**Folding work quadcopter with display dummy**

**Who and why**
- Inspection, survey and rescue crews who order online and receive the aircraft by parcel carrier.
- For trade stands and ground training it comes with a dummy of a roof-mounted flame tool. The dummy is solid and inert: no tank, passage, pump, igniter or wiring, and no output for one on the aircraft. It comes off, and weighs 0.3 kg at most.

**Performance**
- 895 mm diagonally between motors; 40 N of thrust per rotor.
- Lifts 2.7 kg in all, of which 0.96 kg on a vibration-damped camera mount.
- Flies 0.9 h unloaded, on 44.8 V batteries.
- At most 7.5 kg with batteries and dummy.
- Senses obstacles on all six sides.

**Handling**
- Folded, with blades and dummy off, it fits a 500 mm cube.
- Folding, battery changes and leg removal need no tools. The aircraft must know when an arm is not locked.
- At least 180 mm free below the camera mount.
- Crews replace a damaged blade or leg themselves, so that the aircraft isn't returned.

**Environment**
- Works in rain.
- Takes a 3 g landing with full payload.

**Must fit**
- Our cameras' 42 mm twist-lock port, 12 V, 2 A.
- Two USB-C plugs with 12.35 × 6.5 mm overmoulds.

**Business**
- 20,000 a year.
- Shop price €6,500 without camera; factory cost €2,600 at most.
- The maker is a plastics and light-metal shop that also assembles electronics. It has no carbon lay-up, and its press dies have two stations at most.

**Design reasoning**

**What the aircraft has to carry**

1. **Thrust.** At the mass limit with full payload, 7.5 + 2.7 = 10.2 kg weighs 100 N. Four rotors at 40 N give 160 N, so 1.6 times the weight. Loaded hover takes 25 N a rotor.

2. **Landing.** At 3 g, 10.2 kg gives 300 N, or 150 N a leg.

**Rotors and energy**

3. **Large, slow propellers under the arms.** With motors 895 mm apart diagonally, 533 mm propellers still leave about 60 mm between the discs on each side. Rotors above the arms would occupy the tips' upper side, where I want antennas clear of the body. So the motors hang, and the antennas stand on top.

4. **Direct drive.** At 40 N and 4,300 rpm a rotor ideally needs 342 W, or 0.76 N m. At a rotor efficiency of 0.7 that is 1.09 N m, against the motor's 1.15 peak. Hover at 25 N needs 0.68 N m, against 0.7 rated. A gearbox would add mass and wear for no needed torque. Two 688 bearings carry each shaft: a shoulder takes the thrust, and a circlip the rotor's weight at rest.

5. **Two batteries side by side.** Each holds 44.8 V × 7.5 Ah = 336 Wh in 1.2 kg of cells, or 280 Wh/kg. Together they allow 672 / 0.9 = 747 W. That is 17 A, which one pack's 60 A connector can carry alone; a single large pack would lose that reserve. At full thrust each pack gives 26 A, so its cells must stand 3.5 C. The cells' middle lies 43 mm behind the centre: 2.4 kg × 43 mm largely balances a 0.96 kg camera 139 mm ahead.

**Arms that fold past each other**

6. **Bought carbon tube, 24 × 22 mm.** Just beyond the hinge end's spigot, 40 N × 246 mm gives 25 MPa. Aluminium tubes of this size would add about 90 g in all. A moulded carbon airframe needs lay-up, which the maker lacks and the cost aim rules out.

7. **One pair of pins leans.** The front arms swing back 112° on upright pins. The rear arms swing forward 127° and would cross them at the same height. Their pins therefore lean 17°, which drops the rear motors about 70 mm, under the front arms. The rear pair folds first.

8. **A twisting sleeve locks the fold.** A plain latch bolt needs clearance, and the long arm magnifies it. Here two half barrels form a 6° cone, and 7° ramps draw a sleeve onto it without play. A magnet in the sleeve faces a Hall switch in the root. Unlocked, two friction bushes hold 1.4 N m. With the aircraft on its side, an arm's weight is estimated to reach about as much, so this is to be tested.

**A metal floor inside a plastic body**

9. **One die-cast frame takes the loads.** A load-bearing shell would need thick walls and metal inserts at every arm. On the frame, full thrust pulls each outer screw of a front root with about 40 × 388 / 16 / 2 = 485 N, if the root tips about its inner pair, so these M3 screws go into tapped aluminium bosses. Ribs and girders join the bosses to the leg posts.

10. **Legs that pull out.** Skids stand 392 mm apart on 22 × 20 mm carbon struts, splayed 25°. In the 3 g landing, 150 N × 100 mm bends a strut at its collar to 45 MPa. A thumb screw closes that collar on six fingers of the socket.

11. **Camera bracket.** Bent sheet hangers hold a spider, and four silicone dampers hold the camera port below it. The port's lead hangs in a slack loop, so that it doesn't bypass the dampers.

12. **Air without rain.** A sealed body would trap the vision computer's heat. A fan cools its heat sink; air enters through the belly and leaves through the top, behind water-repellent mesh. A basin under the outlet drains behind the bulkhead. Foam gaskets and silicone seals close the joints.

**A dummy that can only be looked at**

13. **Solid foam, a wooden dowel and a plastic rim.** A hollow shell would leave a vessel that someone could fill. Two sheet trestles and four screws hold the dummy. It covers the upper beacon, the USB ports and the air outlet, so it comes off before flight.

**How it is made**

- Shells, deck, spine, sleeves and blades: injection-moulded, since 20,000 a year pays for the tools. They need draft, and slides for side openings.
- Frame, arm roots, hinge ends, motor mounts and leg sockets: die-cast A380. Where fit matters, seats are milled and holes reamed.
- Motor bases and bells: turned, with the critical seats in one chucking.
- Brackets: pierced and blanked in two stations, then bent.
- Seals: moulded silicone. Gaskets and pads: cut from sheet.
- Bought: carbon tubes, motor kits, bearings, cells, connectors, cameras, radios, fan and camera port.

**Assembly, wiring and service**

1. Fit radios, sensor case and arm roots to the frame.
2. Build each arm with its motor and speed controller, pin it on and lay its leads. Folding draws 38 mm of lead; a loose coil in the root holds 46 mm or more.
3. Add leg sockets and hull, then the cage of deck, spine, bulkhead and boards.
4. Plug in the arms, and close nose, tray and cover.
5. Fit legs, camera bracket, propellers and packs. Screw on the dummy last.

- Packs slide out to the rear after a quarter turn of one bar.
- Two M4 screws and a strap release a propeller's blades. The washers and shims then come loose and must go back in order.
- Hinge pins are pressed in, so changing an arm is workshop work.

**Check against the brief**

- **895 mm between motors:** met; √(675² + 588²) = 895 mm.
- **40 N per rotor:** to be tested; the torque margin is about 5 %.
- **2.7 kg payload:** thrust suffices; hover is close to rated torque, to be tested. Only the camera's 0.96 kg has a mount of its own. The other 1.74 kg has none, which is a miss: the frame needs a second mount, clear of the belly sensors, whose strength and balance have to be worked out.
- **Camera mount, 0.96 kg:** damping to be tested.
- **0.9 h:** to be tested. Ideal hover at an estimated 6.9 kg without the dummy takes 377 W of the 747 W. At a rotor efficiency of 0.7 that becomes 538 W, and at an assumed 0.85 for motors and controllers 633 W. With about 30 W for the electronics it is 663 W, which leaves 84 W, or 11 %, for wind and ageing. Cheaper cells of 5.88 Ah at the same weight would allow only 585 W. Samples must show that the dearer cells hold their 7.5 Ah and stand 3.5 C.
- **44.8 V:** met, by twelve cells in series in each pack.
- **7.5 kg:** the budget is 6.72 kg; the parts add up to an estimated 7.15 kg. That leaves 0.35 kg, or 5 %, for the second mount and any error in the estimate, so the limit isn't shown to hold: the mount's weight must be worked out, and the whole weighed.
- **Six-sided sensing:** sensors face all six ways; coverage to be tested, without the dummy.
- **500 mm cube:** met, at about 416 × 446 × 428 mm.
- **Parcel carrier:** open. At 336 Wh each, the packs exceed 100 Wh and travel as class 9 dangerous goods. Before release for sale they must pass the UN 38.3 tests, and a carrier that takes them must be found.
- **No tools:** arms have a twisted sleeve, packs a turning bar and legs a thumb screw. The hand force that frees a tight sleeve is to be tested.
- **Lock sensing:** missed on a worn sleeve, to be tested on a new one. As a sleeve wears, it twists up to 20° further, which takes its magnet about 6 mm past the switch. A tight arm can then read as open, and a loose one as locked. The sensing must tell them apart at any wear; how has to be worked out, and may cost a second sensor per arm.
- **180 mm below the mount:** met, about 200 mm under the lowest damper.
- **Blade and leg replacement:** met, with a hex key for the blades.
- **Rain:** to be tested.
- **3 g landing:** the strut's stress is low; sockets, tees and skids are to be tested.
- **Camera port and USB-C:** met; the bought port is 42 mm, with twist lock, for 12 V and 2 A, and the 13.4 × 7.4 mm openings clear the 12.35 × 6.5 mm plugs.
- **Dummy:** solid apart from an open, slotted rim, the crest's open window and a shallow recess over the beacon; removable and unwired, with no output for it on the aircraft; estimated at 0.25 kg, to be weighed.
- **Cost:** not costed; parts and labour must be added up against the €2,600 before release. Stock tubes, castings and moulded blades serve it; the dearer cells and the second mount raise it.
- **Weak spots:** at full thrust the sharp foot of one frame boss sees an estimated 140 MPa, against 160 MPa yield. That is too little for a casting that holds an arm in flight: the foot must be rounded, by a radius worked out for fatigue, which hardly stiffens the frame. The arms' first vibration modes are estimated below hover speed. I leave the frame no stiffer, since that would raise them into the working range. Both need testing.

Three changes aren't yet drawn into the model below: the rounded boss, the lock sensing and the second mount. The first two hold up its release for flight; the second mount, its release for sale.

design.py (build123d, millimetres) builds the pieces and their assembly, and ends with product, the parts list, where each made piece names the folder of its shop programs. Its other words: bodies: what moves as one, the first standing still; joins: how the copies of a body hold; joints: a tree, each at 0 in the pose drawn; stops: copies that meet at the end of a range; followers: pushed along until they touch; cables: drawn only; order: each copy with the way it comes from, and how far; show: about six seconds of the product at work; carries: the load of its use; yearly: how many are made in a year; spec: the ratings, loads, sizes and flows of such a product; drives: what moves each axis; tools: tool points with their payload; balances: it walks, flies, swims or balances. Part 1 of 4:

FILE: design.py
"""Folding industrial quadcopter, 895 across the motors, with a solid, inert display dummy on top. The nose points to -y."""

import math
from functools import cache

from build123d import *


# Body: heights above the floor, and the left halves of its outlines
BELLY_Z, ARM_Z, HULL_Z, DECK_Z, TRAY_Z, RIM_Z, CROWN_Z = 256, 278, 294, 296, 390, 412, 419
WALL, CORNER = 2, 8
FLOOR_Z, LID_Z, BAY_Z = BELLY_Z + WALL, RIM_Z + WALL, 342
NOSE_Y, CHEEK_Y, TRAY_Y, BAY_Y, TAIL_Y = -143, -91, -76, -58, 116
NOSE_X, WAIST_X, SIDE_X = 34, 56, 64
STERN = [(SIDE_X, BAY_Y), (WAIST_X, -40), (WAIST_X, 44), (SIDE_X, 62), (SIDE_X, 76), (33, TAIL_Y)]
HULL = [(NOSE_X, NOSE_Y), (SIDE_X, CHEEK_Y), *STERN]
ROOF = [(NOSE_X, NOSE_Y), (SIDE_X, CHEEK_Y), (SIDE_X, TAIL_Y)]
CROWN = [(40, -28), (59, -16), (59, 111)]
HULL_SCREWS = [(x * s, y) for x, y in ((8, -102), (34, -48), (35, 40)) for s in (1, -1)]
POST_X, POST_Y, POST_FACE, POST_Z, RIB_W, RIB_H = 47.8, 23, 50.5, HULL_Z - 1.5, 3.6, 15
GIRDER_W, GIRDER_H, BRANCH = 6.8, 19, [(44.5, 47), (52.7, 52.5)]  # from a post to the inner and the outer boss of a rear root
ROOT_BOSSES = (7.6, 9)  # the low bosses of the leaning roots are the stouter
DECK_SCREWS = [(47.5 * s, 27 * t) for s in (1, -1) for t in (1, -1)] + [(12, 106), (-12, 106)]
MODULE_Y, MODULE_PITCH, BOSS_Z = (-46, 40), 46, 264  # radio and RTK receiver
SPINE_X, SPINE_Y, SPINE_SCREWS, SPINE_EARS = 8, 120, (-36, 30, 96), (BAY_Z - 28, BAY_Z + 28)
NOSE_SCREWS = [(56 * s, z) for z in (306, 366) for s in (1, -1)]
CROWN_SCREWS = [(42 * s, y) for y in (-4, 95) for s in (1, -1)]
LID_SCREWS, LID_LUG = [(x * s, y) for x, y in ((54, -86), (27, -136)) for s in (1, -1)], 4.5
CUP_Z = 410  # where the cover's cups stand on the tray's bosses
INLET_Y, OUTLETS_Y, MESH = -72, (-63, -48), (52, 13, 0.3)
BASIN_X, BASIN_Y, BASIN_Z, DRAINS = 29, (-71, -40), 399, [(25 * s, BAY_Y + 2) for s in (1, -1)]  # under the air outlet
GASKET_T, GASKET_GAP, EDGE_GASKET, EDGE_GAP = 1, 0.7, 1.5, 1  # foam gaskets, free and fitted
SEAL_Z, CHIN_Z = RIM_Z - GASKET_GAP, HULL_Z + GASKET_GAP
SEAL_GAP, SEAL_BITE, SEAL_X, SEAL_W, FLARE, FLARE_OUT = 0.9, 0.2, -46.5, 4, 5, 3.5  # rubber seals in the hull's notches
BELLY_SEAM_Z, SEAM, SIDE_PANEL, CROWN_RECESS = 267, 0.4, (144, 15), (40, 56, 22, 56)
CAMERA_SOCKET, CAMERA_SOCKET_D, CAMERA_SOCKET_L, CAMERA_PLUG_L = (32, -72), 7, 8, 13

# Optics and fittings
EYE_X, EYE_Y, EYE_Z, EYE_D = 50, -133, 393, 10
PILOT_X, PILOT_D, RANGER_X, RANGER = -9, 21, 19, (22, 10)
STUDS = [(39, -139, 332, 6.5), (60.4, -105, 391, 5.4)]
BAR_Z, SIDE_BASE, SHORT_BASE, BELLY_BASE, TOP_BAR_Y = 402, 116, 80, 60, 70
BEACON_Y, BELLY_BEACON_Y, BEACON_D, BUTTON_Y, BUTTON_D = 8, 75, 10, 93, 12
PORTS, PORT, TETHER = [(11, -127.5), (-11, -127.5)], (13.4, 7.4), 15  # clears the 12.35 x 6.5 overmould of a USB Type-C plug

# Batteries, in their own coordinates: x from the inner face, z from the middle
PACK_X, PACK_W, PACK_H, PACK_SEAM, PACK_WALL = SPINE_X + 0.5, 63.5, 88, 42, 1.5
PACK_FRONT, PACK_STEP, PACK_PANEL, PANEL_H, PACK_REAR = -55.8, -42, -20, 0.8, SPINE_Y - 0.1
TONGUE, GROOVE_W, BEAD = (0.8, 0.5), 1.1, (0.7, 0.4)  # the weld's tongue, groove and energy director
RAIL_X, RAIL_GAP, RAIL_W, RAIL_FROM, RAIL_MOUTH = PACK_X + PACK_SEAM, 3.5, 1.4, -48, (4, 15)
PLUG_X, BMS_Y, BMS = 22, -44.4, (44, 82)
BMS_X, BLADE_Z, BLADE_HOLE, CELL_LEADS, BALANCE_LEAD, GAUGE_LEAD = PACK_WALL + BMS[0] / 2, 9, 3.2, [(10, 30), (10, -30)], (38, 0), (41, 24)
GAUGE_X, GAUGE_Y, GAUGE = PACK_W - PANEL_H - 0.2, -28, (9, 42)
CELLS, CELL, CELL_Y = 12, (4.6, 142, 76), -28
SIDE_PAD, EDGE_PAD = (124, 64, 8), (52, 70, 6)  # foam round the cells, squeezed by a third
LOCK_TURN, LOCK_PEG, LOCK_HUB, LOCK_PIVOT = 90, 5.6, 5.9, (5, 6)
DETENT_R, PLUNGER, BALL_D, BALL_OUT = 6.3, (5, 12), 3, 0.8  # holds the lock with 0.15 to 0.2 N m

# Boards
PCB = 1.6
POWER_Y, POWER, FLIGHT, STANDOFF = -70, (100, 80), (100, 66), 15
FLIGHT_Y = POWER_Y - PCB - STANDOFF
BOARD_HOLES = [(45 * s, 27 * t) for s in (1, -1) for t in (1, -1)]
COMPUTER, SINK_H, FAN, FAN_H, FAN_PITCH = (40, 40, 4), 12, 40, 10, 32
SENSOR_CASE, SENSOR_Z, GEL_D, GEL_PADS, SENSOR_PLUG = (40, 34, 6), 267, 6, [(15 * s, 13 * t) for s in (1, -1) for t in (1, -1)], (0, -12)
ESC_X, ESC_Z, ESC = 19.5, 0.5, (22, 44)
SWITCH_X, COOLER_X, COOLER_Z, FILLER = ESC_X - 1, ESC_X - 1.7, -0.6, (18, 14)  # the rib and gap filler that cool its transistors
ESC_FEEDS, ESC_PHASES, ESC_PLUG = [(7.2, 7), (-7.2, 7)], [(x, 1.7) for x in (-6, 0, 6)], (0, 7.5)  # all above the mount's rim

# Arms: place of the left motor, heading, distance from the fold, lean of the fold's pin, fold angle
FRONT_ARM = dict(motor=(364, -294), heading=-30, length=314, lean=0, fold=112)
REAR_ARM = dict(motor=(311, 294), heading=38, length=282, lean=17, fold=127)
ROTOR_ROLL, TOP_RPM, THRUST = 3, 4300, 40  # top speed and its thrust in newtons
TUBE_D, TUBE_WALL, TUBE_FROM = 24, 1, 32

# Fold, in its own coordinates: x along the arm from the pin, y toward the side to which it folds
STUB, STUB_R, STUB_FROM, STUB_TO = 29, 9, -79, -8
EAR_T, ROOT_SCREWS = 5, [(x, 19.5 * s) for s in (1, -1) for x in (-58, -74)]
STUB_SCREW_X = -28
BARREL_D, SCARF, SCARF_ANGLE, SPIGOT_TO = 28, 24, 3, 68
CONE_FROM, CONE, RAMP, DOWEL_X, DOWEL = 7.5, 6, 7, 48, (3, 5)
PIN_Y, PIN_D, LUG_R, LUG_Z, FORK, FORK_FLOOR, BUSH_D, BUSH_L = 21, 5, 6, 14, 18, 14.6, 7, 5
SLEEVE_FROM, SLEEVE_TO, SLEEVE_D, SLEEVE_RIBS, SLEEVE_TWIST, SLEEVE_SLIDE = 9, 46, 39, 12, 60, 17
RING_FROM, CATCH_X, CATCH_W, O_RING = 35.3, 40, 6, (23.6, 2.65)
HALL_X, MAGNET_R, BUSH_FLANGE = 11, 17.7, (10, 0.55)
LOOM_D, GROMMET_T, COIL_R, COIL_FROM, COIL_TO, COIL_TURNS = 6.5, 3, 8, -75, -3, 3  # the leads' slack in the root

# Arm tip, in its own coordinates: x along the arm from the motor's axis, z from the arm's axis
CLAMP_FROM, CLAMP_D, SPLIT, TIP_X, TIP_W, TOWER_X, TOWER_Z = -38, 30, 0.2, 31, 28, 2, 26
CLAMP_SCREWS, CLAMP_UP, CLAMP_DOWN = [(x, 16 * s) for x in (-21, -3) for s in (1, -1)], 10, -8
PEG_X, PEG_D, COAX_HOLE = -33.5, 4, (10, 7.5)
MAST_Z, RTK_X, RTK_D, RTK_Z, CLAMP_BOSS = 90, 20, 49, 69, 7
LENS = (9, 26)

# Motor and propeller, in the tip's coordinates
MOTOR_Z, MOUNT_FLOOR, MOTOR_D, BELL_Z = -26, 2.5, 67, -51.5
MOTOR_SCREWS = [(12 * s, 7 * t) for s in (1, -1) for t in (1, -1)]
LEAD_R, LEAD_D, VENTS, VENT_R, VENT_D, NOTCH_W, NOTCH_Z = 23, 7, 6, 23, 12, 6, -48.5
SHAFT_D, BEARING_D, BEARING_W, BEARINGS_Z = 8, 16, 5, (-34.5, -46)  # bearings 688
STATOR_D, STATOR_BORE, STATOR_Z, STATOR_H, SLOTS, POLES = 60, 20, -45, 10, 24, 28
YOKE_BORE, YOKE_Z, BELL_BOSS_Z, BELL_PILOT, JOURNAL_D = 64.6, -47, -47.5, 13, 8
PRELOAD_SPRING, BLADE_SPRING = (15.6, 12.8, 0.2, 0.9), (14, 8.2, 0.15, 0.6)  # wave washers: outside, inside, sheet and fitted height
RIM_VENT, STUD_END = (4, 1.2), -68
CLIP_Z = BEARINGS_Z[0] + BEARING_W + 0.05
HUB_SCREW_X, HUB_W, HUB_T, HUB_H, PIVOT_X = 11.5, 18, 3, 8.5, 23
PIVOT_D, BLADE_BOSS, BLADE_ROOT, STRAP_T, PROP_D = 8, 16, 6.3, 1.5, 533
PIVOT_HEAD, THRUST_T, SHIM_T, BLADE_SWING = (11, 1.5), 1, 0.5, (-128, 136)  # a blade swings back to the strap and forward to the hub
PIVOT_L = THRUST_T + BLADE_ROOT + SHIM_T + BLADE_SPRING[3]
# station, width in plan, pitch angle, thickness, sweep and drop of the section's middle
BLADE = [(4, 11, 0, 5.6, 0, -1.7), (11, 16, 5, 5.6, 0, -1.7), (21, 27, 15, 5.2, -2, -2.1), (34, 42, 20, 4.6, -4, -3), (52, 48, 21, 4.2, -5, -3.4), (82, 47, 19, 3.9, -5, -2.6),
         (120, 41, 16, 3.3, -4, -1.4), (160, 34, 13, 2.7, -3, -0.4), (200, 26, 10, 2.2, -2, 0.4), (228, 20, 9, 1.8, -2, 0.8), (PROP_D / 2 - PIVOT_X, 12, 9, 1.4, -4, 0.8)]

# Legs: distances run down the strut from the arms' level
SKID_X, SKID_D, SKID_L, FOOT_D, FOOT_L, FOOT_DEEP, STRUT_D, SPLAY = 196, 18, 320, 24, 22, 18, 22, 25
LEG_L = (ARM_Z - FOOT_D / 2) / math.cos(math.radians(SPLAY))
HIP_X = SKID_X - LEG_L * math.sin(math.radians(SPLAY))
SOCKET_D, STRUT_FROM, COLLAR_FROM, COLLAR_TO, SOCKET_TO, SOCKET_NECK = 29, 10, 39, 54, 56, 26
STRUT_SEAT, NECK_SLITS, NECK_LIP, KEY_AT, KEY, KEY_NOTCH = STRUT_D + 0.05, 6, 0.5, 13, (4, 28), 5.5
FLANGE_T, FLANGE_W, FLANGE_H, LEG_SCREWS = 5, 49, 31, [(19.5 * s, 9.5 * t) for s in (1, -1) for t in (1, -1)]
COLLAR_SCREW, COLLAR_LUGS, COLLAR_GRIP, NUT_H = (-20, -48.5), (4, -6), 7, 2.4
TEE_L, TEE_SEAT, TEE_H = 34, 15, 38

# Camera bracket
SHEET, BEND_K, CLINCH_HOLE = 2, 0.38, 4.2
GIMBAL_Y, SPIDER_Z, CRADLE_Z, SPIDER_HALF, SPIDER_BEND, SPIDER_EYE, DROOP = -139, 242, 228, 37, 59, 96, 40
DAMPER_GAP, DAMPER_NECK, PORT_NECK, PORT_PCD = 14, 5.5, 30, 38
HANGER_X, HANGER_Y, HANGER_Z, HANGER_LEAN = 16, -147, 285, 32

# Display dummy: solid throughout, with no vessel, passage or electrics
DUMMY_X, DUMMY_Z, DUMMY_TOP, DUMMY_FRONT, DUMMY_JOINT, DUMMY_REAR, BAND_Z = 36, 422, 499, -137, -54, 52, 484
ROD_D, ROD_AT, ROD_RISE, ROD_IN, ROD_OUT, KNOB_D, KNOB_L = 18, (0, -130, 442), 8, 60, 672, 58, 38
BAND_T, KNOB_SEAT, RIM_T, RIM_L, RIM_SLOTS, RIM_SLOT, RIM_SLOT_Z, RIM_SLANT = 3, 20, 2, 32, 18, (3.5, 11), 18, 30
TRESTLE_Y, TRESTLE_T, TRESTLE_H, TRESTLE_FEET, TRESTLE_HOLE = -84, 1.5, 30, 39, (30, 8)

X, Y, Z = Vector(1, 0, 0), Vector(0, 1, 0), Vector(0, 0, 1)
CUT = Mode.SUBTRACT
sin, cos, tan = (lambda a, f=f: f(math.radians(a)) for f in (math.sin, math.cos, math.tan))


# Sketches and features that many pieces share


def both_sides(half):
    return [*half, *[(-x, y) for x, y in reversed(half)]]


def rounded(points, radii, inset=0):
    """A polygon with rounded corners, shrunk all round by inset."""
    radii = radii if isinstance(radii, (list, tuple)) else [radii] * len(points)
    turning = sum(a[0] * b[1] - a[1] * b[0] for a, b in zip(points, [*points[1:], points[0]]))
    with BuildSketch(mode=Mode.PRIVATE) as outline:
        Polygon(*(points if turning > 0 else points[::-1]), align=None)
        for point, radius in zip(points, radii):
            if radius:
                fillet(outline.vertices().sort_by_distance((*point, 0))[0], radius)
        if inset:
            offset(amount=-inset)
    return outline.sketch


def oblong(x0, x1, y0, y1, radius=0):
    return rounded([(x0, y0), (x1, y0), (x1, y1), (x0, y1)], radius)


def slot(x, y, length, width, turn=0):
    with BuildSketch(mode=Mode.PRIVATE) as outline:
        with Locations((x, y)):
            SlotOverall(length, width, rotation=turn)
    return outline.sketch


def block(sketch, start, end, draft=0, plane=Plane.XY, mode=Mode.ADD, edge=0):
    """The sketch extruded from start to end along the plane's normal, narrowing by the draft; edge rounds the far rim."""
    way = Axis((0, 0, 0), (0, 0, end - start))
    solid = extrude(sketch, abs(end - start), way.direction, mode=Mode.PRIVATE).solid()
    if draft:
        solid = solid.draft(solid.faces().sort_by(way)[1:-1], Plane((0, 0, 0), z_dir=way.direction), draft)
    if edge:
        solid = solid.fillet(edge, solid.faces().sort_by(way)[-1].edges())
    solid = solid.moved(plane.offset(start).location)
    if mode != Mode.PRIVATE:
        add(solid, mode=mode, clean=False)
    return solid


def turned(profile, at=(0, 0, 0), way=Z, mode=Mode.ADD):
    """A profile of (radius, height) revolved about an axis; at is one place, or a list of them for a pattern."""
    solid = revolve(rounded(profile, 0).face().moved(Plane.XZ.location), Axis.Z, mode=Mode.PRIVATE).solid()
    solids = [solid.moved(Plane(place, z_dir=way).location * Rot(0, 0, 17)) for place in (at if isinstance(at, list) else [at])]
    if mode != Mode.PRIVATE:
        add(solids, mode=mode, clean=False)
    return solids[0]


def level(points, z):
    return [(x, y, z) for x, y in points]


def post(at, way, d, height, draft=0, mode=Mode.ADD):
    return turned([(0, 0), (d / 2, 0), (d / 2 - height * tan(draft), height), (0, height)], at, way, mode)


def bore(at, way, d, depth, draft=0):
    post(at, way, d, depth, draft, CUT)


def tapped(at, way, d, pitch, depth):
    """A blind thread, drilled three pitches deeper."""
    core, floor = (d - pitch) / 2, depth + 3 * pitch
    turned([(0, 0), (d / 2, 0), (d / 2, depth), (core, depth), (core, floor), (0, floor + 0.6 * core)], at, way, CUT)


def pipe(outside, inside, length):
    with BuildPart() as part:
        with BuildSketch():
            Circle(outside / 2)
            Circle(inside / 2, mode=CUT)
        extrude(amount=length)
    return part.part


def grown(sketch, amount):
    with BuildSketch(mode=Mode.PRIVATE) as outline:
        add(sketch)
        offset(amount=amount)
    return outline.sketch


def band(outside, inside):
    with BuildSketch(mode=Mode.PRIVATE) as outline:
        add(outside)
        add(inside, mode=CUT)
    return outline.sketch


def stroke(start, end, width):
    """A round-ended strip from one point to another."""
    run = Vector(end) - Vector(start)
    return slot((start[0] + end[0]) / 2, (start[1] + end[1]) / 2, run.length + 1, width, math.degrees(math.atan2(run.Y, run.X)))


def spot(place, *point):
    return (place * Pos(*point)).position


def aim(place, way):
    return spot(place, *way) - place.position


def allowance(angle, t):
    """Flat length of a bend whose inner radius is the sheet's thickness."""
    return math.radians(abs(angle)) * t * (1 + BEND_K)


def folded(flat, t, bends):
    """A flat blank, bent at each (point, heading of the flange, angle), outermost bend first."""
    with BuildPart() as sheet:
        extrude(flat, t)
        for point, heading, angle in bends:
            out, run = Vector(cos(heading), sin(heading)), allowance(angle, t)
            start = Plane(Vector(point) - out * run / 2, z_dir=out)
            flange = split(sheet.part, start.offset(run), mode=Mode.PRIVATE)
            split(bisect_by=start, keep=Keep.BOTTOM)
            line = Axis(start.origin + Z * (2 * t if angle > 0 else -t), out.cross(Z) * angle)
            revolve([f for f in sheet.faces().filter_by(start) if abs(start.to_local_coords(f.center()).Z) < 0.001], line, abs(angle))
            add(flange.moved(Pos(-out * run)).rotate(line, abs(angle)))
    return sheet.part


def arm_layout(name, side, sizes, rotor):
    """Where an arm's fold and tip lie. side is 1 on the left; rotor is the heading of its blades."""
    front = 1 if sizes is FRONT_ARM else -1
    heading = sizes["heading"] if side > 0 else 180 - sizes["heading"]
    line = Pos(side * sizes["motor"][0], sizes["motor"][1], ARM_Z) * Rot(0, 0, heading)
    hand = -side * front  # 1 turns anticlockwise, seen from above
    tip = line * Rot(hand * ROTOR_ROLL, 0, 0)
    root = line * Pos(-sizes["length"], 0, 0) * Rot(90 + hand * (90 + sizes["lean"]), 0, 0)
    return dict(sizes, name=name, side=side, hand=hand, root=root, tip=tip, rotor=tip * Rot(0, 0, rotor - heading))


ARMS = [arm_layout("front left", 1, FRONT_ARM, 42), arm_layout("front right", -1, FRONT_ARM, -46), arm_layout("rear left", 1, REAR_ARM, -37), arm_layout("rear right", -1, REAR_ARM, 42)]


# Body


def root_seats(arm):
    """Where the frame carries a root's four screws, and the way down their holes."""
    up = 1 if aim(arm["root"], Z).Z > 0 else -1
    return [spot(arm["root"], x, y, -up * EAR_T / 2) for x, y in ROOT_SCREWS], aim(arm["root"], -Z * up)


def across_arm(arm):
    """The upright plane through a fold, square to its arm."""
    out = aim(arm["root"], X)
    return Plane(arm["root"].position, x_dir=Z.cross(out), z_dir=out)


def stub_section():
    half = STUB / 2
    lean = half * tan(1.5)
    return rounded([(half, 0), (half - lean, half), (lean - half, half), (-half, 0), (lean - half, -half), (half - lean, -half)], [0, STUB_R, STUB_R] * 2)


def sensor_windows(plane, base):
    """Openings through a wall for two cameras and the range sensor between them; the plane lies on the wall's inside."""
    for side in (1, -1):
        bore(plane.from_local_coords((side * base / 2, 0, -0.5)), plane.z_dir, EYE_D + 0.1, WALL + 1, -2)
    block(slot(0, 0, RANGER[0] + 0.4, RANGER[1] + 0.4), WALL + 0.5, -0.5, 2, plane, CUT)


def wall_plane(x, y, out):
    """The inside of the tray's leaning wall, at the sensors' height."""
    return Plane(Vector(x, y, BAR_Z) - out * (WALL + (RIM_Z - BAR_Z) * tan(1)), x_dir=Z.cross(out), z_dir=out * cos(1) - Z * sin(1))


SIDE_BARS = [wall_plane(side * SIDE_X, 0, X * side) for side in (1, -1)]
REAR_BAR = wall_plane(0, TAIL_Y, Y)
TOP_BAR = Plane((0, TOP_BAR_Y, CROWN_Z - WALL), x_dir=X, z_dir=Z)
BELLY_BAR = Plane((0, 0, FLOOR_Z), x_dir=X, z_dir=-Z)
FRAME_WINDOWS = [(-39, 39, -8.5, 8.5), (-28, 36.5, -79, -65), (-16, 16, -59, -26), (-16, 16, 26, 54), (-8.5, 8.5, 66.5, 83.5), (-12, 12, -134, -121)]


@cache
def frame_casting():
    """A ribbed floor with seats for the arm roots, posts for legs and deck, and bosses"""
    top = FLOOR_Z + WALL
    front, rear = ([(p.X, p.Y) for p in root_seats(arm)[0]] for arm in ARMS[::2])
    ribs = [front[2:], front[:2], rear[:2], rear[2:], [front[1], (POST_X, -POST_Y - 4)], [(POST_X - 1, -POST_Y), (POST_X - 1, POST_Y)], BRANCH, [BRANCH[1], rear[0]]]
    ribs += [[(-x, y) for x, y in rib] for rib in ribs]
    ribs += [[(x, y), (-x, y)] for x, y in (front[1], front[3], rear[1], rear[3], (POST_X, POST_Y), (POST_X, -POST_Y))]
    with BuildPart() as frame:
        block(rounded(both_sides(HULL), CORNER, 4.5), FLOOR_Z, top, 1.5)
        add([block(oblong(*window, 4), top, FLOOR_Z, 6, mode=Mode.PRIVATE) for window in FRAME_WINDOWS], mode=CUT)
        add([block(stroke(*rib, RIB_W), top, top + RIB_H, 2, mode=Mode.PRIVATE) for rib in ribs])
        add([block(stroke((side * (POST_X - 0.8), POST_Y + 4), (side * (rear[1][0] + 1), rear[1][1] + 1), GIRDER_W), top, top + GIRDER_H, 2, mode=Mode.PRIVATE) for side in (1, -1)])
        bosses = []
        for arm in ARMS:
            root_notch(arm, STUB_FROM - 0.5, -42, 0.3, CUT)
            seats, down = root_seats(arm)
            if arm["lean"]:  # the ribs stay clear of the leaning ears, and rise from under them on a gentle slope
                under = Pos(down * (EAR_T / 2 + 0.5)) * arm["root"] * oblong(STUB_FROM - 0.3, -50, -24, 24).face()
                extrude(under, 2 * RIB_H, Z, mode=CUT)
                low = under.bounding_box().min.Z - 0.1
                slope = [(41, top + GIRDER_H + 0.2), (22.5, low), (17, low), (17, POST_Z), (41, POST_Z)]
                block(rounded([(-arm["side"] * u, z - ARM_Z) for u, z in slope], [0, 12, 0, 0, 0]), STUB_FROM - 16, -50, plane=across_arm(arm), mode=CUT)
            for seat in seats:
                foot = seat + down * 3
                boss = post((foot.X, foot.Y, top), Z, ROOT_BOSSES[seat.Z < top + RIB_H], seat.Z + 2 - top, 1.5, Mode.PRIVATE)
                bosses.append(boss.split(Plane(seat, z_dir=down)))
        add(bosses)
        add([block(oblong(x - 3.5, x + 3.5, y - 8.5, y + 8.5, 2), top, POST_Z, 1, mode=Mode.PRIVATE) for x in (POST_X, -POST_X) for y in (POST_Y, -POST_Y)])
        post(level(DECK_SCREWS[4:], top), Z, 7.2, POST_Z - top, 1)
        post(level(HULL_SCREWS + MODULE_SCREWS, top), Z, 7, BOSS_Z - top, 3)
    return frame.part


MODULE_SCREWS = [(side * MODULE_PITCH / 2, y) for y in MODULE_Y for side in (1, -1)]
PAD_Z = ARM_Z - FLANGE_H / 2 - 0.5  # the posts are milled flat down to here


def make_frame():
    with BuildPart() as frame:
        add(frame_casting())
        for side in (1, -1):
            block(oblong(side * POST_FACE, side * SIDE_X, -POST_Y - 9, POST_Y + 9), PAD_Z, DECK_Z, mode=CUT)
            bore([(side * POST_FACE, y, ARM_Z + z) for y, z in LEG_SCREWS], -X * side, 3, 7)
        bore(level(HULL_SCREWS + MODULE_SCREWS, BOSS_Z), -Z, 3, BOSS_Z - FLOOR_Z)
        tapped(level(DECK_SCREWS, POST_Z), -Z, 3, 0.5, 7)
        for seats, down in map(root_seats, ARMS):
            tapped(seats, down, 3, 0.5, 6)
    return frame.part


def hull_body(inset, mode=Mode.PRIVATE):
    return block(rounded(both_sides(HULL), CORNER, inset), HULL_Z, BELLY_Z + inset, 1, mode=mode, edge=4 - inset)


def root_notch(arm, start, end, gap, mode):
    """The gap for a root: it follows the root's underside and opens upward."""
    across = across_arm(arm).x_dir
    reach, radius = STUB / 2 - STUB_R, STUB_R + gap
    corners = [aim(arm["root"], (0, reach * s, reach * t)) for s in (1, -1) for t in (1, -1)]
    (u0, z0), (u1, z1) = sorted((c.dot(across), c.Z) for c in corners if c.Z < 0)
    half, slope = max(c.dot(across) for c in corners) + radius, (z1 - z0) / (u1 - u0)
    floor = z0 - slope * u0 - radius * math.hypot(1, slope)
    outline = rounded([(-half, floor - slope * half), (half, floor + slope * half), (half + 1, 20), (-half - 1, 20)], [radius, radius, 0, 0])
    return block(outline, start, end, plane=across_arm(arm), mode=mode)


def vent_slots(y):
    with Locations((0, y)), GridLocations(5, 0, 10, 1):
        SlotOverall(MESH[1] - 4, 3, rotation=90)


def make_vent_mesh():
    with BuildPart() as mesh:
        with BuildSketch():
            RectangleRounded(*MESH[:2], 3)
        extrude(amount=MESH[2])
    return mesh.part


def hip_notch(gap):
    w, low = FLANGE_W / 2 + gap, ARM_Z - FLANGE_H / 2 - gap
    return rounded([(0, low), (w, low + 0.6), (w + 0.35, DECK_Z), (-w - 0.35, DECK_Z), (-w, low + 0.6)], [0, 4 + gap, 0, 0, 4 + gap])


def make_hull():
    with BuildPart() as hull:
        block(rounded(both_sides(HULL), CORNER), HULL_Z, BELLY_SEAM_Z, 1)
        block(rounded(both_sides(HULL), CORNER, SEAM), HULL_Z, BELLY_Z, 1, edge=4)  # the belly pan is moulded with the hull
        for side in (1, -1):
            post((side * HANGER_X, HANGER_Y, HANGER_Z), Y, 7, 5, -2)
        hull_body(WALL, CUT)
        for x in (-25, 25):  # pilots for the nose
            block(oblong(x - 0.9, x + 0.9, NOSE_Y + WALL + 0.1, NOSE_Y + 4.1), FLOOR_Z - 0.5, HULL_Z + 3, 0.6)
        for arm in ARMS:
            root_notch(arm, -52, -42, SEAL_GAP, CUT)
        block(hip_notch(SEAL_GAP), -SIDE_X, SIDE_X, plane=Plane.YZ, mode=CUT)
        for side in (1, -1):
            bore((side * HANGER_X, HANGER_Y, HANGER_Z), Y, 2.3, 8)
        sensor_windows(BELLY_BAR, BELLY_BASE)
        with BuildSketch(Plane.XY.offset(BELLY_Z)):  # screws, beacon, camera socket and air inlet
            with Locations(*HULL_SCREWS):
                Circle(1.7)
            with Locations((0, BELLY_BEACON_Y)):
                Circle(BEACON_D / 2 + 0.1)
            with Locations(CAMERA_SOCKET):
                Circle(CAMERA_SOCKET_D / 2 + 0.1)
            vent_slots(INLET_Y)
        extrude(amount=WALL, mode=CUT)
    return hull.part


SEAL_SEAT = Pos(SEAL_X, 0, 0)


def root_seal(arm):
    """Fills a notch of the hull round a root, and flares out to the hull; x runs along the root from the flare's back."""
    own, half = (arm["root"] * SEAL_SEAT).inverse(), STUB / 2 + FLARE_OUT
    with BuildPart() as seal:
        add(own * root_notch(arm, SEAL_X - SEAL_W, SEAL_X, SEAL_GAP + SEAL_BITE, Mode.PRIVATE))
        block(oblong(-half, half, -half, half, STUB_R + FLARE_OUT), 0, FLARE, 30, Plane.YZ)
        split(bisect_by=Plane(own * Pos(0, 0, HULL_Z + 2 * SEAL_BITE)), keep=Keep.BOTTOM)
        block(grown(stub_section(), -SEAL_BITE / 2), -SEAL_W - 1, FLARE + 1, plane=Plane.YZ, mode=CUT)
    return seal.part


def make_front_root_seal():
    return root_seal(ARMS[0])


def make_left_root_seal():
    return root_seal(ARMS[2])


def make_right_root_seal():
    return root_seal(ARMS[3])


def make_hip_seal():
    """Fills a notch of the hull round the flange of a leg socket."""
    with BuildPart() as seal:
        block(Pos(0, -ARM_Z) * hip_notch(SEAL_GAP + SEAL_BITE), 0, SEAL_W - 1)
        split(bisect_by=Plane.XZ.offset(ARM_Z - HULL_Z - 0.1))
        block(grown(flange_outline(), -SEAL_BITE / 2), 0, SEAL_W, mode=CUT)
    return seal.part


def hull_gasket_flat():
    return band(rounded(both_sides(HULL), CORNER, 0.1), rounded(both_sides(HULL), CORNER, WALL))


def make_hull_gasket():
    return folded(hull_gasket_flat(), GASKET_T, [])


def cover_gasket_flat():
    return band(rounded(both_sides(ROOF), CORNER, 0.2), rounded(both_sides(ROOF), CORNER, WALL + 0.1))


def make_cover_gasket():
    return folded(cover_gasket_flat(), GASKET_T, [])


def rails(start, end, last):
    """Two grooves for the packs' seam flanges, with splayed mouths"""
    inner, outer = RAIL_X - (RAIL_GAP + RAIL_W) / 2, RAIL_X + (RAIL_GAP + RAIL_W) / 2
    knee, mouth, half = last - RAIL_MOUTH[1], outer + RAIL_MOUTH[0], RAIL_W / 2
    splayed = [(outer - half, RAIL_FROM), (outer + half, RAIL_FROM), (outer + half, knee), (mouth + half, last), (mouth - half, last), (outer - half, knee)]
    for side in (1, -1):
        block(stroke((side * inner, RAIL_FROM), (side * inner, last), RAIL_W), start, end, 2)
        block(rounded([(side * x, y) for x, y in splayed], 0.4), start, end, 2)


BULKHEAD_X = SIDE_X - WALL - EDGE_GAP


def make_deck():
    with BuildPart() as deck:
        block(rounded(both_sides(HULL), CORNER), HULL_Z, DECK_Z, 2)
        block(band(rounded(both_sides(HULL), CORNER, -1), rounded(both_sides(HULL), CORNER, WALL + 0.3)), HULL_Z, HULL_Z + GASKET_GAP, mode=CUT)
        split(bisect_by=Plane.XZ.offset(-BAY_Y), keep=Keep.BOTTOM)
        block(oblong(-BULKHEAD_X - 0.6, BULKHEAD_X + 0.6, BAY_Y - WALL - 1, BAY_Y + 1), HULL_Z, DECK_Z, 2)  # sill under the bulkhead
        rails(DECK_Z, DECK_Z + 1.6, 82)
        post(level(DECK_SCREWS, HULL_Z), -Z, 6.8, HULL_Z - POST_Z, 3)
        with Locations(*[(x, y, DECK_Z) for x, y in DECK_SCREWS]):
            CounterSinkHole(1.7, 3.36, counter_sink_angle=90)
        with Locations(*[(0, y, DECK_Z) for y in SPINE_SCREWS]):
            Hole(1.6)
    return deck.part


SPINE_BOSSES = [((0, y, z), way) for z, way in ((DECK_Z, Z), (TRAY_Z, -Z)) for y in SPINE_SCREWS] + [((0, BAY_Y, z), Y) for z in SPINE_EARS]


def make_spine():
    """The ribbed wall between the packs, which carries the top tray and the lock"""
    with BuildPart() as spine:
        for side in (1, -1):
            block(oblong(BAY_Y, SPINE_Y, DECK_Z, TRAY_Z, 2), 0, side * SPINE_X, 0.6, Plane.YZ)
            for y0, y1 in ((BAY_Y + WALL, -4), (-2.8, 62.8), (64, SPINE_Y - WALL)):
                block(oblong(y0, y1, DECK_Z + WALL, TRAY_Z - WALL, 2), side * SPINE_X, side * 0.9, 1, Plane.YZ, CUT, edge=0.8)
        add([post(Vector(at) + way, way, 6.2, 9.5, mode=Mode.PRIVATE) for at, way in SPINE_BOSSES])
        add([post(at, way, 2.45, 9, 0.5, Mode.PRIVATE) for at, way in SPINE_BOSSES], mode=CUT)
        post((0, SPINE_Y - 1, BAY_Z), -Y, 9.5, 10)
        post((0, SPINE_Y - 1, BAY_Z - DETENT_R), -Y, PLUNGER[0] + 3.5, PLUNGER[1] + 0.5)
        bore((0, SPINE_Y, BAY_Z), -Y, 5, 9.5)
        bore((0, SPINE_Y, BAY_Z - DETENT_R), -Y, PLUNGER[0] + 0.26, PLUNGER[1], 0.5)
        post((0, SPINE_Y - 1, BAY_Z + LOCK_PEG), Y, 2, 3)
    return spine.part


def bulkhead_outline():
    return oblong(-BULKHEAD_X, BULKHEAD_X, DECK_Z + EDGE_GAP, TRAY_Z - EDGE_GAP, 0.5)


def make_bulkhead():
    """Closes the nose and carries the boards"""
    with BuildPart() as bulkhead:
        block(bulkhead_outline(), -BAY_Y, WALL - BAY_Y, 2, Plane.XZ)
        for x, z in BOARD_HOLES:
            post((x, BAY_Y - WALL, BAY_Z + z), -Y, 7, BAY_Y - WALL - POWER_Y, 1)
            bore((x, POWER_Y, BAY_Z + z), Y, 3.6, BAY_Y - POWER_Y, 0.6)
        with BuildSketch(Plane.XZ.offset(-BAY_Y)):
            with Locations((PACK_X + PLUG_X, BAY_Z), (-PACK_X - PLUG_X, BAY_Z)):
                RectangleRounded(15, 37, 1)
            with Locations(*NOSE_SCREWS):
                Circle(1.25)
            with Locations(*[(0, z) for z in SPINE_EARS]):
                Circle(1.6)
        extrude(amount=WALL, mode=CUT)
    return bulkhead.part


def bulkhead_gasket_flat():
    return band(grown(bulkhead_outline(), EDGE_GASKET), bulkhead_outline())


def make_bulkhead_gasket():
    return folded(bulkhead_gasket_flat(), WALL, [])


def socket_gasket_flat():
    return band(oblong(-12.5, 12.5, -23.5, 23.5, 3), oblong(-5.5, 5.5, -16.5, 16.5, 1))


SOCKET_GASKET_T = 3.5


def make_socket_gasket():
    """Seals a pack's nose to the bulkhead, and keeps the pack against the lock"""
    return folded(socket_gasket_flat(), SOCKET_GASKET_T, [])


def cheek_gasket_flat():
    y, z = TRAY_Y - EDGE_GAP, TRAY_Z - EDGE_GAP
    return rounded([(y, z), (BAY_Y, z), (BAY_Y, z + EDGE_GASKET), (y + 2, z + EDGE_GASKET), (y + EDGE_GASKET, SEAL_Z), (y, SEAL_Z)], 0)


def make_cheek_gasket():
    return folded(cheek_gasket_flat(), WALL, [])


def nose_body(inset):
    """Front, cheeks and camera pods; with an inset, the room behind them."""
    plan = [(NOSE_X, NOSE_Y), (SIDE_X - 0.4, CHEEK_Y - 0.7), (SIDE_X + 0.2, BAY_Y + 18)]
    with BuildPart() as body:
        block(rounded(both_sides(plan), CORNER, inset), CHIN_Z - inset, SEAL_Z + inset)
        for side in (1, -1):
            for x, y, z, wide, high in ((EYE_X, EYE_Y + inset, EYE_Z, 9, 9.5), (EYE_X - 1, -116, EYE_Z - 2, 12.5, 16.5), (EYE_X - 2, -92, EYE_Z - 3, 14, 18.5)):
                with BuildSketch(Plane.XZ.offset(-y)):
                    with Locations((side * x, z)):
                        Ellipse(wide - inset, high - inset)
            loft(ruled=True)
    return body.part


def make_nose():
    with BuildPart() as nose:
        add(nose_body(0))
        for side in (1, -1):
            for (x, y, z, d), spread in zip(STUDS, (16, 1)):
                post((side * x, y, z), Y, d, 22 if spread > 2 else 16, -spread)
        x, y, z, d = STUDS[1]  # this one lies at the end of a channel in the pod
        add(nose_body(WALL) - [post((side * x, EYE_Y, z), Y, 8, y + 9 - EYE_Y, 0.6, Mode.PRIVATE) for side in (1, -1)], mode=CUT)
        bore([(side * x, y, z) for side in (1, -1)], -Y, 4.6, y - EYE_Y, -0.6)
        split(bisect_by=Plane.XZ.offset(-BAY_Y))
        block(oblong(-SIDE_X - 5, SIDE_X + 5, TRAY_Y - EDGE_GAP, 0), TRAY_Z - EDGE_GAP, LID_Z, mode=CUT)
        post((PILOT_X, NOSE_Y, EYE_Z), -Y, 32, 2, 35)
        bore((PILOT_X, NOSE_Y - 2, EYE_Z), Y, PILOT_D + 0.3, 4, 1)
        block(slot(RANGER_X, EYE_Z, RANGER[0] + 8, RANGER[1] + 7, 90), -NOSE_Y, 1.5 - NOSE_Y, 35, Plane.XZ)
        block(slot(RANGER_X, EYE_Z, RANGER[0] + 0.3, RANGER[1] + 0.3, 90), 1.5 - NOSE_Y, -NOSE_Y - WALL, 1, Plane.XZ, CUT)
        for side in (1, -1):
            bore((side * EYE_X, EYE_Y, EYE_Z), Y, EYE_D + 0.2, WALL, 1)
            for x, y, z, d in STUDS:
                bore((side * x, y, z), Y, 1.8, 7.5)
        with BuildPart(mode=Mode.PRIVATE) as inside:  # bosses for the bulkhead and lugs for the cover
            for x, z in NOSE_SCREWS:
                post((x, BAY_Y - WALL, z), -Y, 4.4, 60, -0.5)
            for x, y in LID_SCREWS:
                block(oblong(x - 4, x + 4, RIM_Z - LID_LUG, RIM_Z + 1), -y - 5, 30 - y, -0.6, Plane.XZ)
            block(rounded(both_sides(ROOF), CORNER, WALL / 2), CHIN_Z, SEAL_Z, mode=Mode.INTERSECT)
        add(inside.part)
        for x, z in NOSE_SCREWS:
            bore((x, BAY_Y - WALL, z), -Y, 1.88, 8.5, 0.55)
        for x, y in LID_SCREWS:
            bore((x, y, RIM_Z), -Z, 1.8, LID_LUG + 0.7)
    return nose.part


TRAY_FRONT = Plane((0, TRAY_Y, RIM_Z), z_dir=(0, cos(1), sin(1)))


def tray_body(inset, mode=Mode.PRIVATE):
    return block(oblong(inset - SIDE_X, SIDE_X - inset, TRAY_Y - 15, TAIL_Y - inset, CORNER - inset), SEAL_Z, TRAY_Z + inset, 1, mode=mode, edge=3 - inset)


def make_top_tray():
    with BuildPart() as tray:
        tray_body(0, Mode.ADD)
        tray_body(WALL, CUT)
        split(bisect_by=TRAY_FRONT)
        rails(TRAY_Z, BAY_Z + PACK_H / 2 + 0.4, 111)
        front, back = BASIN_Y  # a dam, and a basin that drains behind the bulkhead
        block(stroke((WALL - SIDE_X, front), (SIDE_X - WALL, front), RAIL_W), TRAY_Z + WALL, BASIN_Z, 1)
        for start, end in (((BASIN_X, front), (BASIN_X, back)), ((BASIN_X, back), (-BASIN_X, back)), ((-BASIN_X, back), (-BASIN_X, front))):
            block(stroke(start, end, RAIL_W), TRAY_Z + WALL, BASIN_Z - 1, 1)
        bore(level(DRAINS, TRAY_Z), Z, 3, WALL)
        for plane in SIDE_BARS:
            sensor_windows(plane, SIDE_BASE)
            panel = oblong(-SIDE_PANEL[0] / 2, SIDE_PANEL[0] / 2, -SIDE_PANEL[1] / 2, SIDE_PANEL[1] / 2, 3)
            block(band(grown(panel, 0.6), panel), WALL + 0.5, WALL - SEAM, plane=plane, mode=CUT)  # the sensors' panel is moulded with the tray
            bore([plane.from_local_coords((side * SIDE_BASE / 2, 0, WALL + 0.1)) for side in (1, -1)], -plane.z_dir, EYE_D + 4, 1.2, 60)
        sensor_windows(REAR_BAR, SHORT_BASE)
        for x, y in CROWN_SCREWS:
            post((x, y, CUP_Z), -Z, 5.8, CUP_Z - TRAY_Z - 1, -0.6)
            bore((x, y, CUP_Z), -Z, 2.4, 16, 0.5)
        for y in SPINE_SCREWS:
            bore((0, y, TRAY_Z), Z, 3.2, WALL)
    return tray.part


TRESTLE_SCREWS = [(side * (DUMMY_X + TRESTLE_HOLE[1]), TRESTLE_Y + end * TRESTLE_HOLE[0]) for side in (1, -1) for end in (1, -1)]


def make_top_cover():
    with BuildPart() as cover:
        block(rounded(both_sides(ROOF), CORNER), RIM_Z, LID_Z, 3, edge=1.2)
        block(rounded(both_sides(CROWN), 14), LID_Z, CROWN_Z, 58)
        block(rounded(both_sides(CROWN), 14, 0.6), RIM_Z, CROWN_Z - WALL, 58, mode=CUT)
        x0, x1, y0, y1 = CROWN_RECESS
        for side in (1, -1):
            block(oblong(side * x0, side * x1, y0, y1, 3), CROWN_Z, CROWN_Z - 0.8, 20, mode=CUT)
        with BuildPart(mode=Mode.PRIVATE) as lip:  # inside the gasket, with pads that limit its squeeze
            block(band(*(rounded(both_sides(ROOF), CORNER, WALL + inset) for inset in (0.6, 1.8))), RIM_Z, RIM_Z - 2.5)
            for x, y in LID_SCREWS:
                block(oblong(x - 5, x + 5, y - 32, y + 6), RIM_Z, RIM_Z - 2.5, mode=CUT)
            post(level(LID_SCREWS, RIM_Z), -Z, 6, GASKET_GAP, 5)
        add(lip.part)
        for x, y in CROWN_SCREWS:
            post((x, y, CUP_Z), Z, 9.4, CROWN_Z - CUP_Z - 1, -1)
            bore((x, y, CUP_Z + WALL), Z, 6.4, 8, -1)
            bore((x, y, CUP_Z), Z, 3.2, WALL)
        for x, y in TRESTLE_SCREWS:
            post((x, y, RIM_Z), -Z, 6, 8.5, 0.6)
            bore((x, y, LID_Z), -Z, 2.45, 9, 0.5)
        sensor_windows(TOP_BAR, SHORT_BASE)
        bore((0, BEACON_Y, CROWN_Z), -Z, BEACON_D + 0.2, WALL)
        bore((0, BUTTON_Y, CROWN_Z), -Z, BUTTON_D + 0.2, WALL)
        bore(level(LID_SCREWS, LID_Z), -Z, 2.5, LID_Z - SEAL_Z)
        with BuildSketch(Plane.XY.offset(RIM_Z)):
            with Locations(*PORTS):
                RectangleRounded(*PORT, 1.5)
                with Locations((0, TETHER)):
                    Circle(1.25)
            for y in OUTLETS_Y:  # air outlet
                vent_slots(y)
        extrude(amount=WALL, mode=CUT)
    return cover.part


def make_port_cover():
    """A plug with a raised tab for the finger, on a tether whose barbed stud stays in the top cover."""
    with BuildPart() as cover:
        block(oblong(-9.5, 9.5, -6, 6, 3), 0, 1.4, 10)
        block(oblong(-PORT[0] / 2 - 0.1, PORT[0] / 2 + 0.1, -PORT[1] / 2 - 0.1, PORT[1] / 2 + 0.1, 1.6), 0, -1.8)
        block(rounded([(-5, 0.2), (-10, 1.5), (-10, 2.5), (-5, 1.3)], [0, 0.4, 0.4, 0]), -4, 4, plane=Plane.YZ)
        block(oblong(-2.2, 2.2, 4, TETHER + 2.5, 2), 0, 0.8, 10)
        turned([(0, 0), (1.35, 0), (1.35, -WALL), (1.7, -WALL), (0.8, -WALL - 1.5), (0, -WALL - 1.5)], (0, TETHER, 0))
    return cover.part


# Batteries


def pack_outline(inset):
    return oblong(PACK_FRONT + inset, PACK_REAR - inset, inset - PACK_H / 2, PACK_H / 2 - inset, 4 - inset)


SEAM_FRONT = PACK_FRONT - PACK_WALL


def seam_flange():
    """Runs all round for the welding horn; above and below, the pack rides on it."""
    return oblong(SEAM_FRONT, PACK_REAR + PACK_WALL, -PACK_H / 2 - WALL, PACK_H / 2 + WALL, 5.5)


def seam_band(width):
    return band(pack_outline(-width / 2), pack_outline(width / 2))


def battery_tub(tongue_width):
    with BuildPart() as tub:
        block(pack_outline(0), PACK_SEAM, 0, 1, Plane.YZ, edge=2.5)
        block(seam_flange(), PACK_SEAM, PACK_SEAM - PACK_WALL, 1, Plane.YZ)
        block(pack_outline(PACK_WALL), PACK_SEAM, PACK_WALL, 1, Plane.YZ, CUT, edge=1)
        block(seam_band(tongue_width), PACK_SEAM, PACK_SEAM + TONGUE[1], plane=Plane.YZ)
        for side in (1, -1):  # slots for the board and stops for the cells
            for y in (BMS_Y + 0.85, BMS_Y - PCB - 0.85):
                block(oblong(y - 0.8, y + 0.8, side * 39, side * 42.8), PACK_WALL - 0.3, 30, 0.5, Plane.YZ)
            block(oblong(CELL_Y - 1.9, CELL_Y - 0.1, side * 33, side * 42.9), PACK_WALL - 0.3, PACK_SEAM - 3, 0.5, Plane.YZ)
        block(oblong(PLUG_X - 5.1, PLUG_X + 5.1, -16.1, 16.1, 1), -PACK_FRONT, -PACK_FRONT - 3, 0, Plane.XZ, CUT)
    return tub.part


def battery_tub_moulding():
    """Before welding: a sharp bead stands on the tongue all round."""
    foot = PACK_SEAM + TONGUE[1]
    with BuildPart() as tub:
        block(pack_outline(-BEAD[0] / 2), foot, foot + BEAD[1], 38, Plane.YZ)
        block(pack_outline(BEAD[0] / 2), foot, foot + BEAD[1], -38, Plane.YZ, CUT)
        add(battery_tub(TONGUE[0]))
    return tub.part


def make_battery_tub():
    """As welded: the bead has melted and fills the lid's groove."""
    return battery_tub(GROOVE_W)


def lid_body(inset):
    shoulder = PACK_W - 3.5 - 0.7 * inset
    with BuildPart() as body:
        block(pack_outline(inset), PACK_SEAM, shoulder, 1, Plane.YZ)
        block(rounded([(PACK_SEAM + 8 - inset, -60), (PACK_SEAM + 8 - inset, PACK_STEP + inset), (PACK_W + 1, PACK_STEP + inset + 0.5), (PACK_W + 1, -60)], [0, 1 + inset, 0, 0]), -50, 50, mode=CUT)
        edge = inset + 0.8
        block(oblong(PACK_STEP + edge, PACK_REAR - edge, edge - PACK_H / 2, PACK_H / 2 - edge, 7), shoulder, PACK_W - PANEL_H - inset, 58, Plane.YZ)
        edge = 5.4 + inset / 2
        block(oblong(PACK_PANEL + inset / 2, PACK_REAR - edge, edge - PACK_H / 2, PACK_H / 2 - edge, 3.5), PACK_W - PANEL_H - inset, PACK_W - inset, 40, Plane.YZ)
    return body.part


def make_battery_lid():
    with BuildPart() as lid:
        add(lid_body(0))
        block(seam_flange(), PACK_SEAM, PACK_SEAM + PACK_WALL, 1, Plane.YZ)
        add(lid_body(PACK_WALL), mode=CUT)
        block(seam_band(GROOVE_W), PACK_SEAM, PACK_SEAM + TONGUE[1], 0, Plane.YZ, CUT)
        block(oblong(GAUGE_Y - GAUGE[0] / 2 - 0.3, GAUGE_Y + GAUGE[0] / 2 + 0.3, -GAUGE[1] / 2 - 0.3, GAUGE[1] / 2 + 0.3, 2), PACK_W, GAUGE_X, 0, Plane.YZ, CUT)
        block(slot(GAUGE_Y - 1, 0, 9, 2, 90), PACK_W, GAUGE_X - PACK_WALL, 0, Plane.YZ, CUT)  # passes the gauge's tail, 7 wide
    return lid.part


def pad_flat(size):
    return oblong(-size[0] / 2, size[0] / 2, -size[1] / 2, size[1] / 2, 3)


def make_side_pad():
    return folded(pad_flat(SIDE_PAD), SIDE_PAD[2], [])


def make_edge_pad():
    return folded(pad_flat(EDGE_PAD), EDGE_PAD[2], [])

def make_battery_lock():
    """A bar that turns across both packs"""
    with BuildPart() as lock:
        block(slot(0, 0, 58, 13), 0, 3, 2)
        post((0, 0, 0), Z, 2 * SPINE_X + 0.6, LOCK_HUB, 2)
        for side in (1, -1):
            block(slot(side * 16.5, 0, 21, 2.6), 3, 10, 2)
        bore((0, 0, 0), Z, LOCK_PIVOT[0] + 0.2, LOCK_HUB, -0.5)
        dimple = BALL_OUT + BALL_D / 2 * (1 / sin(45) - 1)  # for the ball, shut and open
        turned([(0, 0), (dimple, 0), (0.3, dimple - 0.3), (0, dimple - 0.3)], [(DETENT_R * cos(a), DETENT_R * sin(a), 0) for a in (270, 270 - LOCK_TURN)], mode=CUT)
        with BuildSketch():
            SlotArc(Edge.make_circle(LOCK_PEG, start_angle=90 - LOCK_TURN, end_angle=90), 2.1)
        extrude(amount=2.4, mode=CUT)
    return lock.part


def make_lock_plunger():
    with BuildPart() as body:
        post((0, 0, 0), -Z, *PLUNGER)
        chamfer(body.edges().filter_by(GeomType.CIRCLE), 0.3)
        bore((0, 0, 0), -Z, BALL_D + 0.1, BALL_D + 0.1)
    return body.part


def make_lock_ball():
    with BuildPart() as ball:
        with Locations((0, 0, BALL_OUT - BALL_D / 2)):
            Sphere(BALL_D / 2)
    return ball.part


def make_cell_stack():
    with BuildPart() as stack:
        for k in range(CELLS):
            block(oblong(k * CELL[0], (k + 1) * CELL[0], -CELL[2] / 2, CELL[2] / 2, 1.2), 0, -CELL[1], plane=Plane.XZ)
    return stack.part


def make_charge_gauge():
    with BuildPart() as gauge:
        block(oblong(-GAUGE[0] / 2, GAUGE[0] / 2, -GAUGE[1] / 2, GAUGE[1] / 2, 1.8), 0, 0.6)
        block(slot(0, -12, 12, 5.5, 90), 0.6, 1.1)
        with Locations((0, 8, 0.6)), GridLocations(0, 5.5, 1, 4):
            Box(3, 2.5, 0.6)
    return gauge.part


def make_battery_plug():
    with BuildPart() as plug:
        block(oblong(-5, 5, -16, 16, 1), 0, 12)
        block(oblong(-2.25, 2.25, -12.75, 12.75, 1), 12, 20.5)
        chamfer(plug.edges().group_by(Axis.Z)[-1], 0.6)
    return plug.part


def make_battery_socket():
    with BuildPart() as socket:
        block(oblong(-7, 7, -18, 18, 1), 0, BAY_Y - POWER_Y)
        block(oblong(-2.5, 2.5, -13, 13, 1), 3, BAY_Y - POWER_Y, mode=CUT)
    return socket.part


# Boards and cooling


def board(size, *drilled):
    """A bare board with its large holes, as (diameter, places)."""
    with BuildPart() as bare:
        with BuildSketch():
            Rectangle(*size)
            for d, places in drilled:
                with Locations(*places):
                    Circle(d / 2, mode=CUT)
        extrude(amount=PCB)
    return bare.part


def make_power_board():
    return board(POWER, (3.2, BOARD_HOLES), (BLADE_HOLE, both_sides([(PACK_X + PLUG_X, BLADE_Z), (PACK_X + PLUG_X, -BLADE_Z)])))


def make_flight_board():
    return board(FLIGHT, (3.2, BOARD_HOLES))


def make_battery_board():
    return board(BMS, (BLADE_HOLE, [(PLUG_X - BMS_X, s * BLADE_Z) for s in (1, -1)]), (3.75, [(x - BMS_X, z) for x, z in CELL_LEADS]))


def make_speed_controller():
    return board(ESC, (2.15, ESC_FEEDS + ESC_PHASES))


SENSOR_SCREWS = [(side * (SENSOR_CASE[0] / 2 - 3.5), 0) for side in (1, -1)]


def make_sensor_board():
    return board(SENSOR_CASE[:2], (2.7, SENSOR_SCREWS))


def sensor_case_casting():
    """A heavy cup that floats on gel at about 23 Hz; the board is its lid, with the sensors inside."""
    w, d, h = SENSOR_CASE[0] / 2, SENSOR_CASE[1] / 2, SENSOR_CASE[2]
    with BuildPart() as case:
        block(oblong(-w, w, -d, d, 2.5), h, 0, 1.5, edge=1)
        block(oblong(1.5 - w, w - 1.5, 1.5 - d, d - 1.5, 1.5), h, WALL, 2, mode=CUT, edge=0.6)
        for x, y in SENSOR_SCREWS:
            block(slot(x, y, 6, 5.4), 1, h, 2)
        block(oblong(-0.5, 0.5, d - WALL, d + 1), h, h - 0.5, 5, mode=CUT)  # the barometers breathe here
    return case.part


def make_sensor_case():
    with BuildPart() as case:
        add(sensor_case_casting())
        bore(level(SENSOR_SCREWS, 0), Z, 2.5, SENSOR_CASE[2])
    return case.part


def make_gel_damper():
    return pellet(GEL_D, SENSOR_Z - FLOOR_Z - WALL)


FAN_SCREWS = [(s * FAN_PITCH / 2, t * FAN_PITCH / 2) for s in (1, -1) for t in (1, -1)]


def heat_sink_profile():
    with BuildSketch() as profile:
        Rectangle(FAN - 2, SINK_H, align=(Align.CENTER, Align.MIN))
        with Locations((0, SINK_H)), GridLocations(4.5, 0, 6, 1):
            SlotOverall(2 * SINK_H - 5, 3.2, rotation=90, mode=CUT)
    return profile.sketch


def make_heat_sink():
    with BuildPart() as sink:
        block(heat_sink_profile(), -FAN / 2, FAN / 2, plane=Plane.YZ)
        for x, y in FAN_SCREWS:
            tapped((x, y, SINK_H), -Z, 3, 0.5, 7)
    return sink.part


def make_vision_computer():
    with BuildPart() as module:
        Box(*COMPUTER, align=(Align.CENTER, Align.CENTER, Align.MIN))
        chamfer(module.edges().group_by(Axis.Z)[-1], 0.6)
    return module.part


def make_fan_frame():
    with BuildPart() as frame:
        with BuildSketch():
            RectangleRounded(FAN, FAN, 3)
            Circle(18.7, mode=CUT)
            with Locations(*FAN_SCREWS):
                Circle(1.75, mode=CUT)
        extrude(amount=FAN_H)
        with BuildSketch():
            Circle(10.5)
            with PolarLocations(14.5, 3, 45):
                Rectangle(10, 2.5)
        extrude(amount=2)
        post((0, 0, 2), Z, 6, 5)
    return frame.part


def make_fan_rotor():
    with BuildPart() as rotor:
        post((0, 0, 2.5), Z, 21, 7)
        bore((0, 0, 2.5), Z, 6.1, 4.55)
        with Locations((0, 0, 6)), PolarLocations(13.5, 7):
            Box(8.4, 8.5, 0.8, rotation=(40, 0, 0))
    return rotor.part


def receiver(can):
    with BuildPart() as module:
        with BuildSketch():
            RectangleRounded(MODULE_PITCH + 8, 28, 2)
            with GridLocations(MODULE_PITCH, 0, 2, 1):
                Circle(1.6, mode=CUT)
        extrude(amount=PCB)
        block(oblong(-18, 18, -12, 12, 1), PCB, PCB + can)
    return module.part


def make_radio_module():
    return receiver(5)


def make_rtk_receiver():
    return receiver(4)


# Optics and fittings


def lens_barrel(x, d, height):
    turned([(0, 0), (d / 2, 0), (d / 2, height), (0.36 * d, height), (0.3 * d, height - 0.7), (0, height - 0.3)], (x, 0, 0))


def ranger_face(height):
    block(slot(0, 0, *RANGER), 0, height)
    for side in (1, -1):
        bore((side * 6, 0, height), -Z, 8, 0.6, 30)


def sensor_bar(base):
    """Two cameras and a range sensor on one stiff carrier, whose face lies on z = 0."""
    with BuildPart() as bar:
        block(oblong(-base / 2 - 7, base / 2 + 7, -6.5, 6.5, 2), 0, -5)
        for side in (1, -1):
            lens_barrel(side * base / 2, EYE_D, WALL + 0.6)
        ranger_face(WALL + 0.2)
    return bar.part


def make_side_sensor_bar():
    return sensor_bar(SIDE_BASE)


def make_short_sensor_bar():
    return sensor_bar(SHORT_BASE)


def make_belly_sensor_bar():
    return sensor_bar(BELLY_BASE)


def make_front_camera():
    with BuildPart() as camera:
        post((0, 0, 0), -Z, EYE_D + 3, 8)
        lens_barrel(0, EYE_D, WALL + 0.6)
    return camera.part


def make_pilot_camera():
    with BuildPart() as camera:
        block(oblong(-12, 12, -12, 12, 3), 0, -8)
        lens_barrel(0, PILOT_D, WALL + 3)
    return camera.part


def make_range_sensor():
    with BuildPart() as sensor:
        block(oblong(-13, 13, -7, 7, 2), 0, -5)
        ranger_face(WALL + 1.5)
    return sensor.part


def make_beacon():
    with BuildPart() as beacon:
        post((0, 0, 0), Z, BEACON_D, 11)
        fillet(beacon.edges().sort_by(Axis.Z)[-1], 4)
        post((0, 0, 0), -Z, BEACON_D + 5, 3)
    return beacon.part


def make_power_button():
    with BuildPart() as button:
        turned([(0, -10), (BUTTON_D / 2, -10), (BUTTON_D / 2, 0), (7.5, 0), (7, 1.2), (5, 1.2), (5, 0.7), (0, 0.7)])
    return button.part


USB_BACK = 5.2


def make_usb_socket():
    with BuildPart() as socket:
        block(oblong(-9, 9, -USB_BACK, USB_BACK, 1), 0, -7.5)
        block(slot(0, 0, 8.34, 2.56), 0, -6.2, mode=CUT)  # USB Type-C receptacle
    return socket.part


def make_camera_socket():
    r = CAMERA_SOCKET_D / 2
    with BuildPart() as socket:
        turned([(0, CAMERA_SOCKET_L), (r, CAMERA_SOCKET_L), (r, 0), (r + 1.5, 0), (r + 1.5, -1), (2.5, -1), (2.5, 4), (0, 4)])
    return socket.part


def make_camera_plug():
    with BuildPart() as plug:
        turned([(0, 4), (2.2, 4), (2.51, 3.5), (2.51, -1), (4, -1), (4, 2 - CAMERA_PLUG_L), (2, -CAMERA_PLUG_L), (0, -CAMERA_PLUG_L)])
    return plug.part


# Folds


def half_barrel(side, start, end):
    """Takes away the barrel's half on one side of the open stop"""
    rise = lambda x: (SCARF / 2 - x) * tan(SCARF_ANGLE)
    block(rounded([(start, rise(start)), (end, rise(end)), (end, side * 20), (start, side * 20)], 0), -20, 20, mode=CUT)


def cone_r(x):
    """The radius at x of the cone on both half barrels, and in the sleeve that wedges them together."""
    return BARREL_D / 2 + (SCARF - x) * tan(CONE)


BARREL_CONE = [(BARREL_D / 2, CONE_FROM - 2.5), (cone_r(CONE_FROM), CONE_FROM)]


def round_mouth(part):
    """Rounds the edge of the bore over which the loom bends."""
    fillet([e for e in part.edges().filter_by(GeomType.CIRCLE) if abs(e.arc_center.X) < 0.3 and abs(e.arc_center.Y) < 0.1 and e.radius < 11], 2)


FORK_MOUTH, FORK_SPAN, LUG_FOOT, LUG_TOP = PIN_Y + LUG_R + 2, (-18, LUG_R + 1.5), PIN_Y - LUG_R, PIN_Y + LUG_R


def fork_core(mode=Mode.PRIVATE):
    return block(rounded([(FORK_FLOOR + 0.25, 0.8 - FORK / 2), (FORK_MOUTH, 0.2 - FORK / 2), (FORK_MOUTH, FORK / 2 - 0.2), (FORK_FLOOR + 0.25, FORK / 2 - 0.8)], [1, 0, 0, 1]), *FORK_SPAN, plane=Plane.YZ, mode=mode)
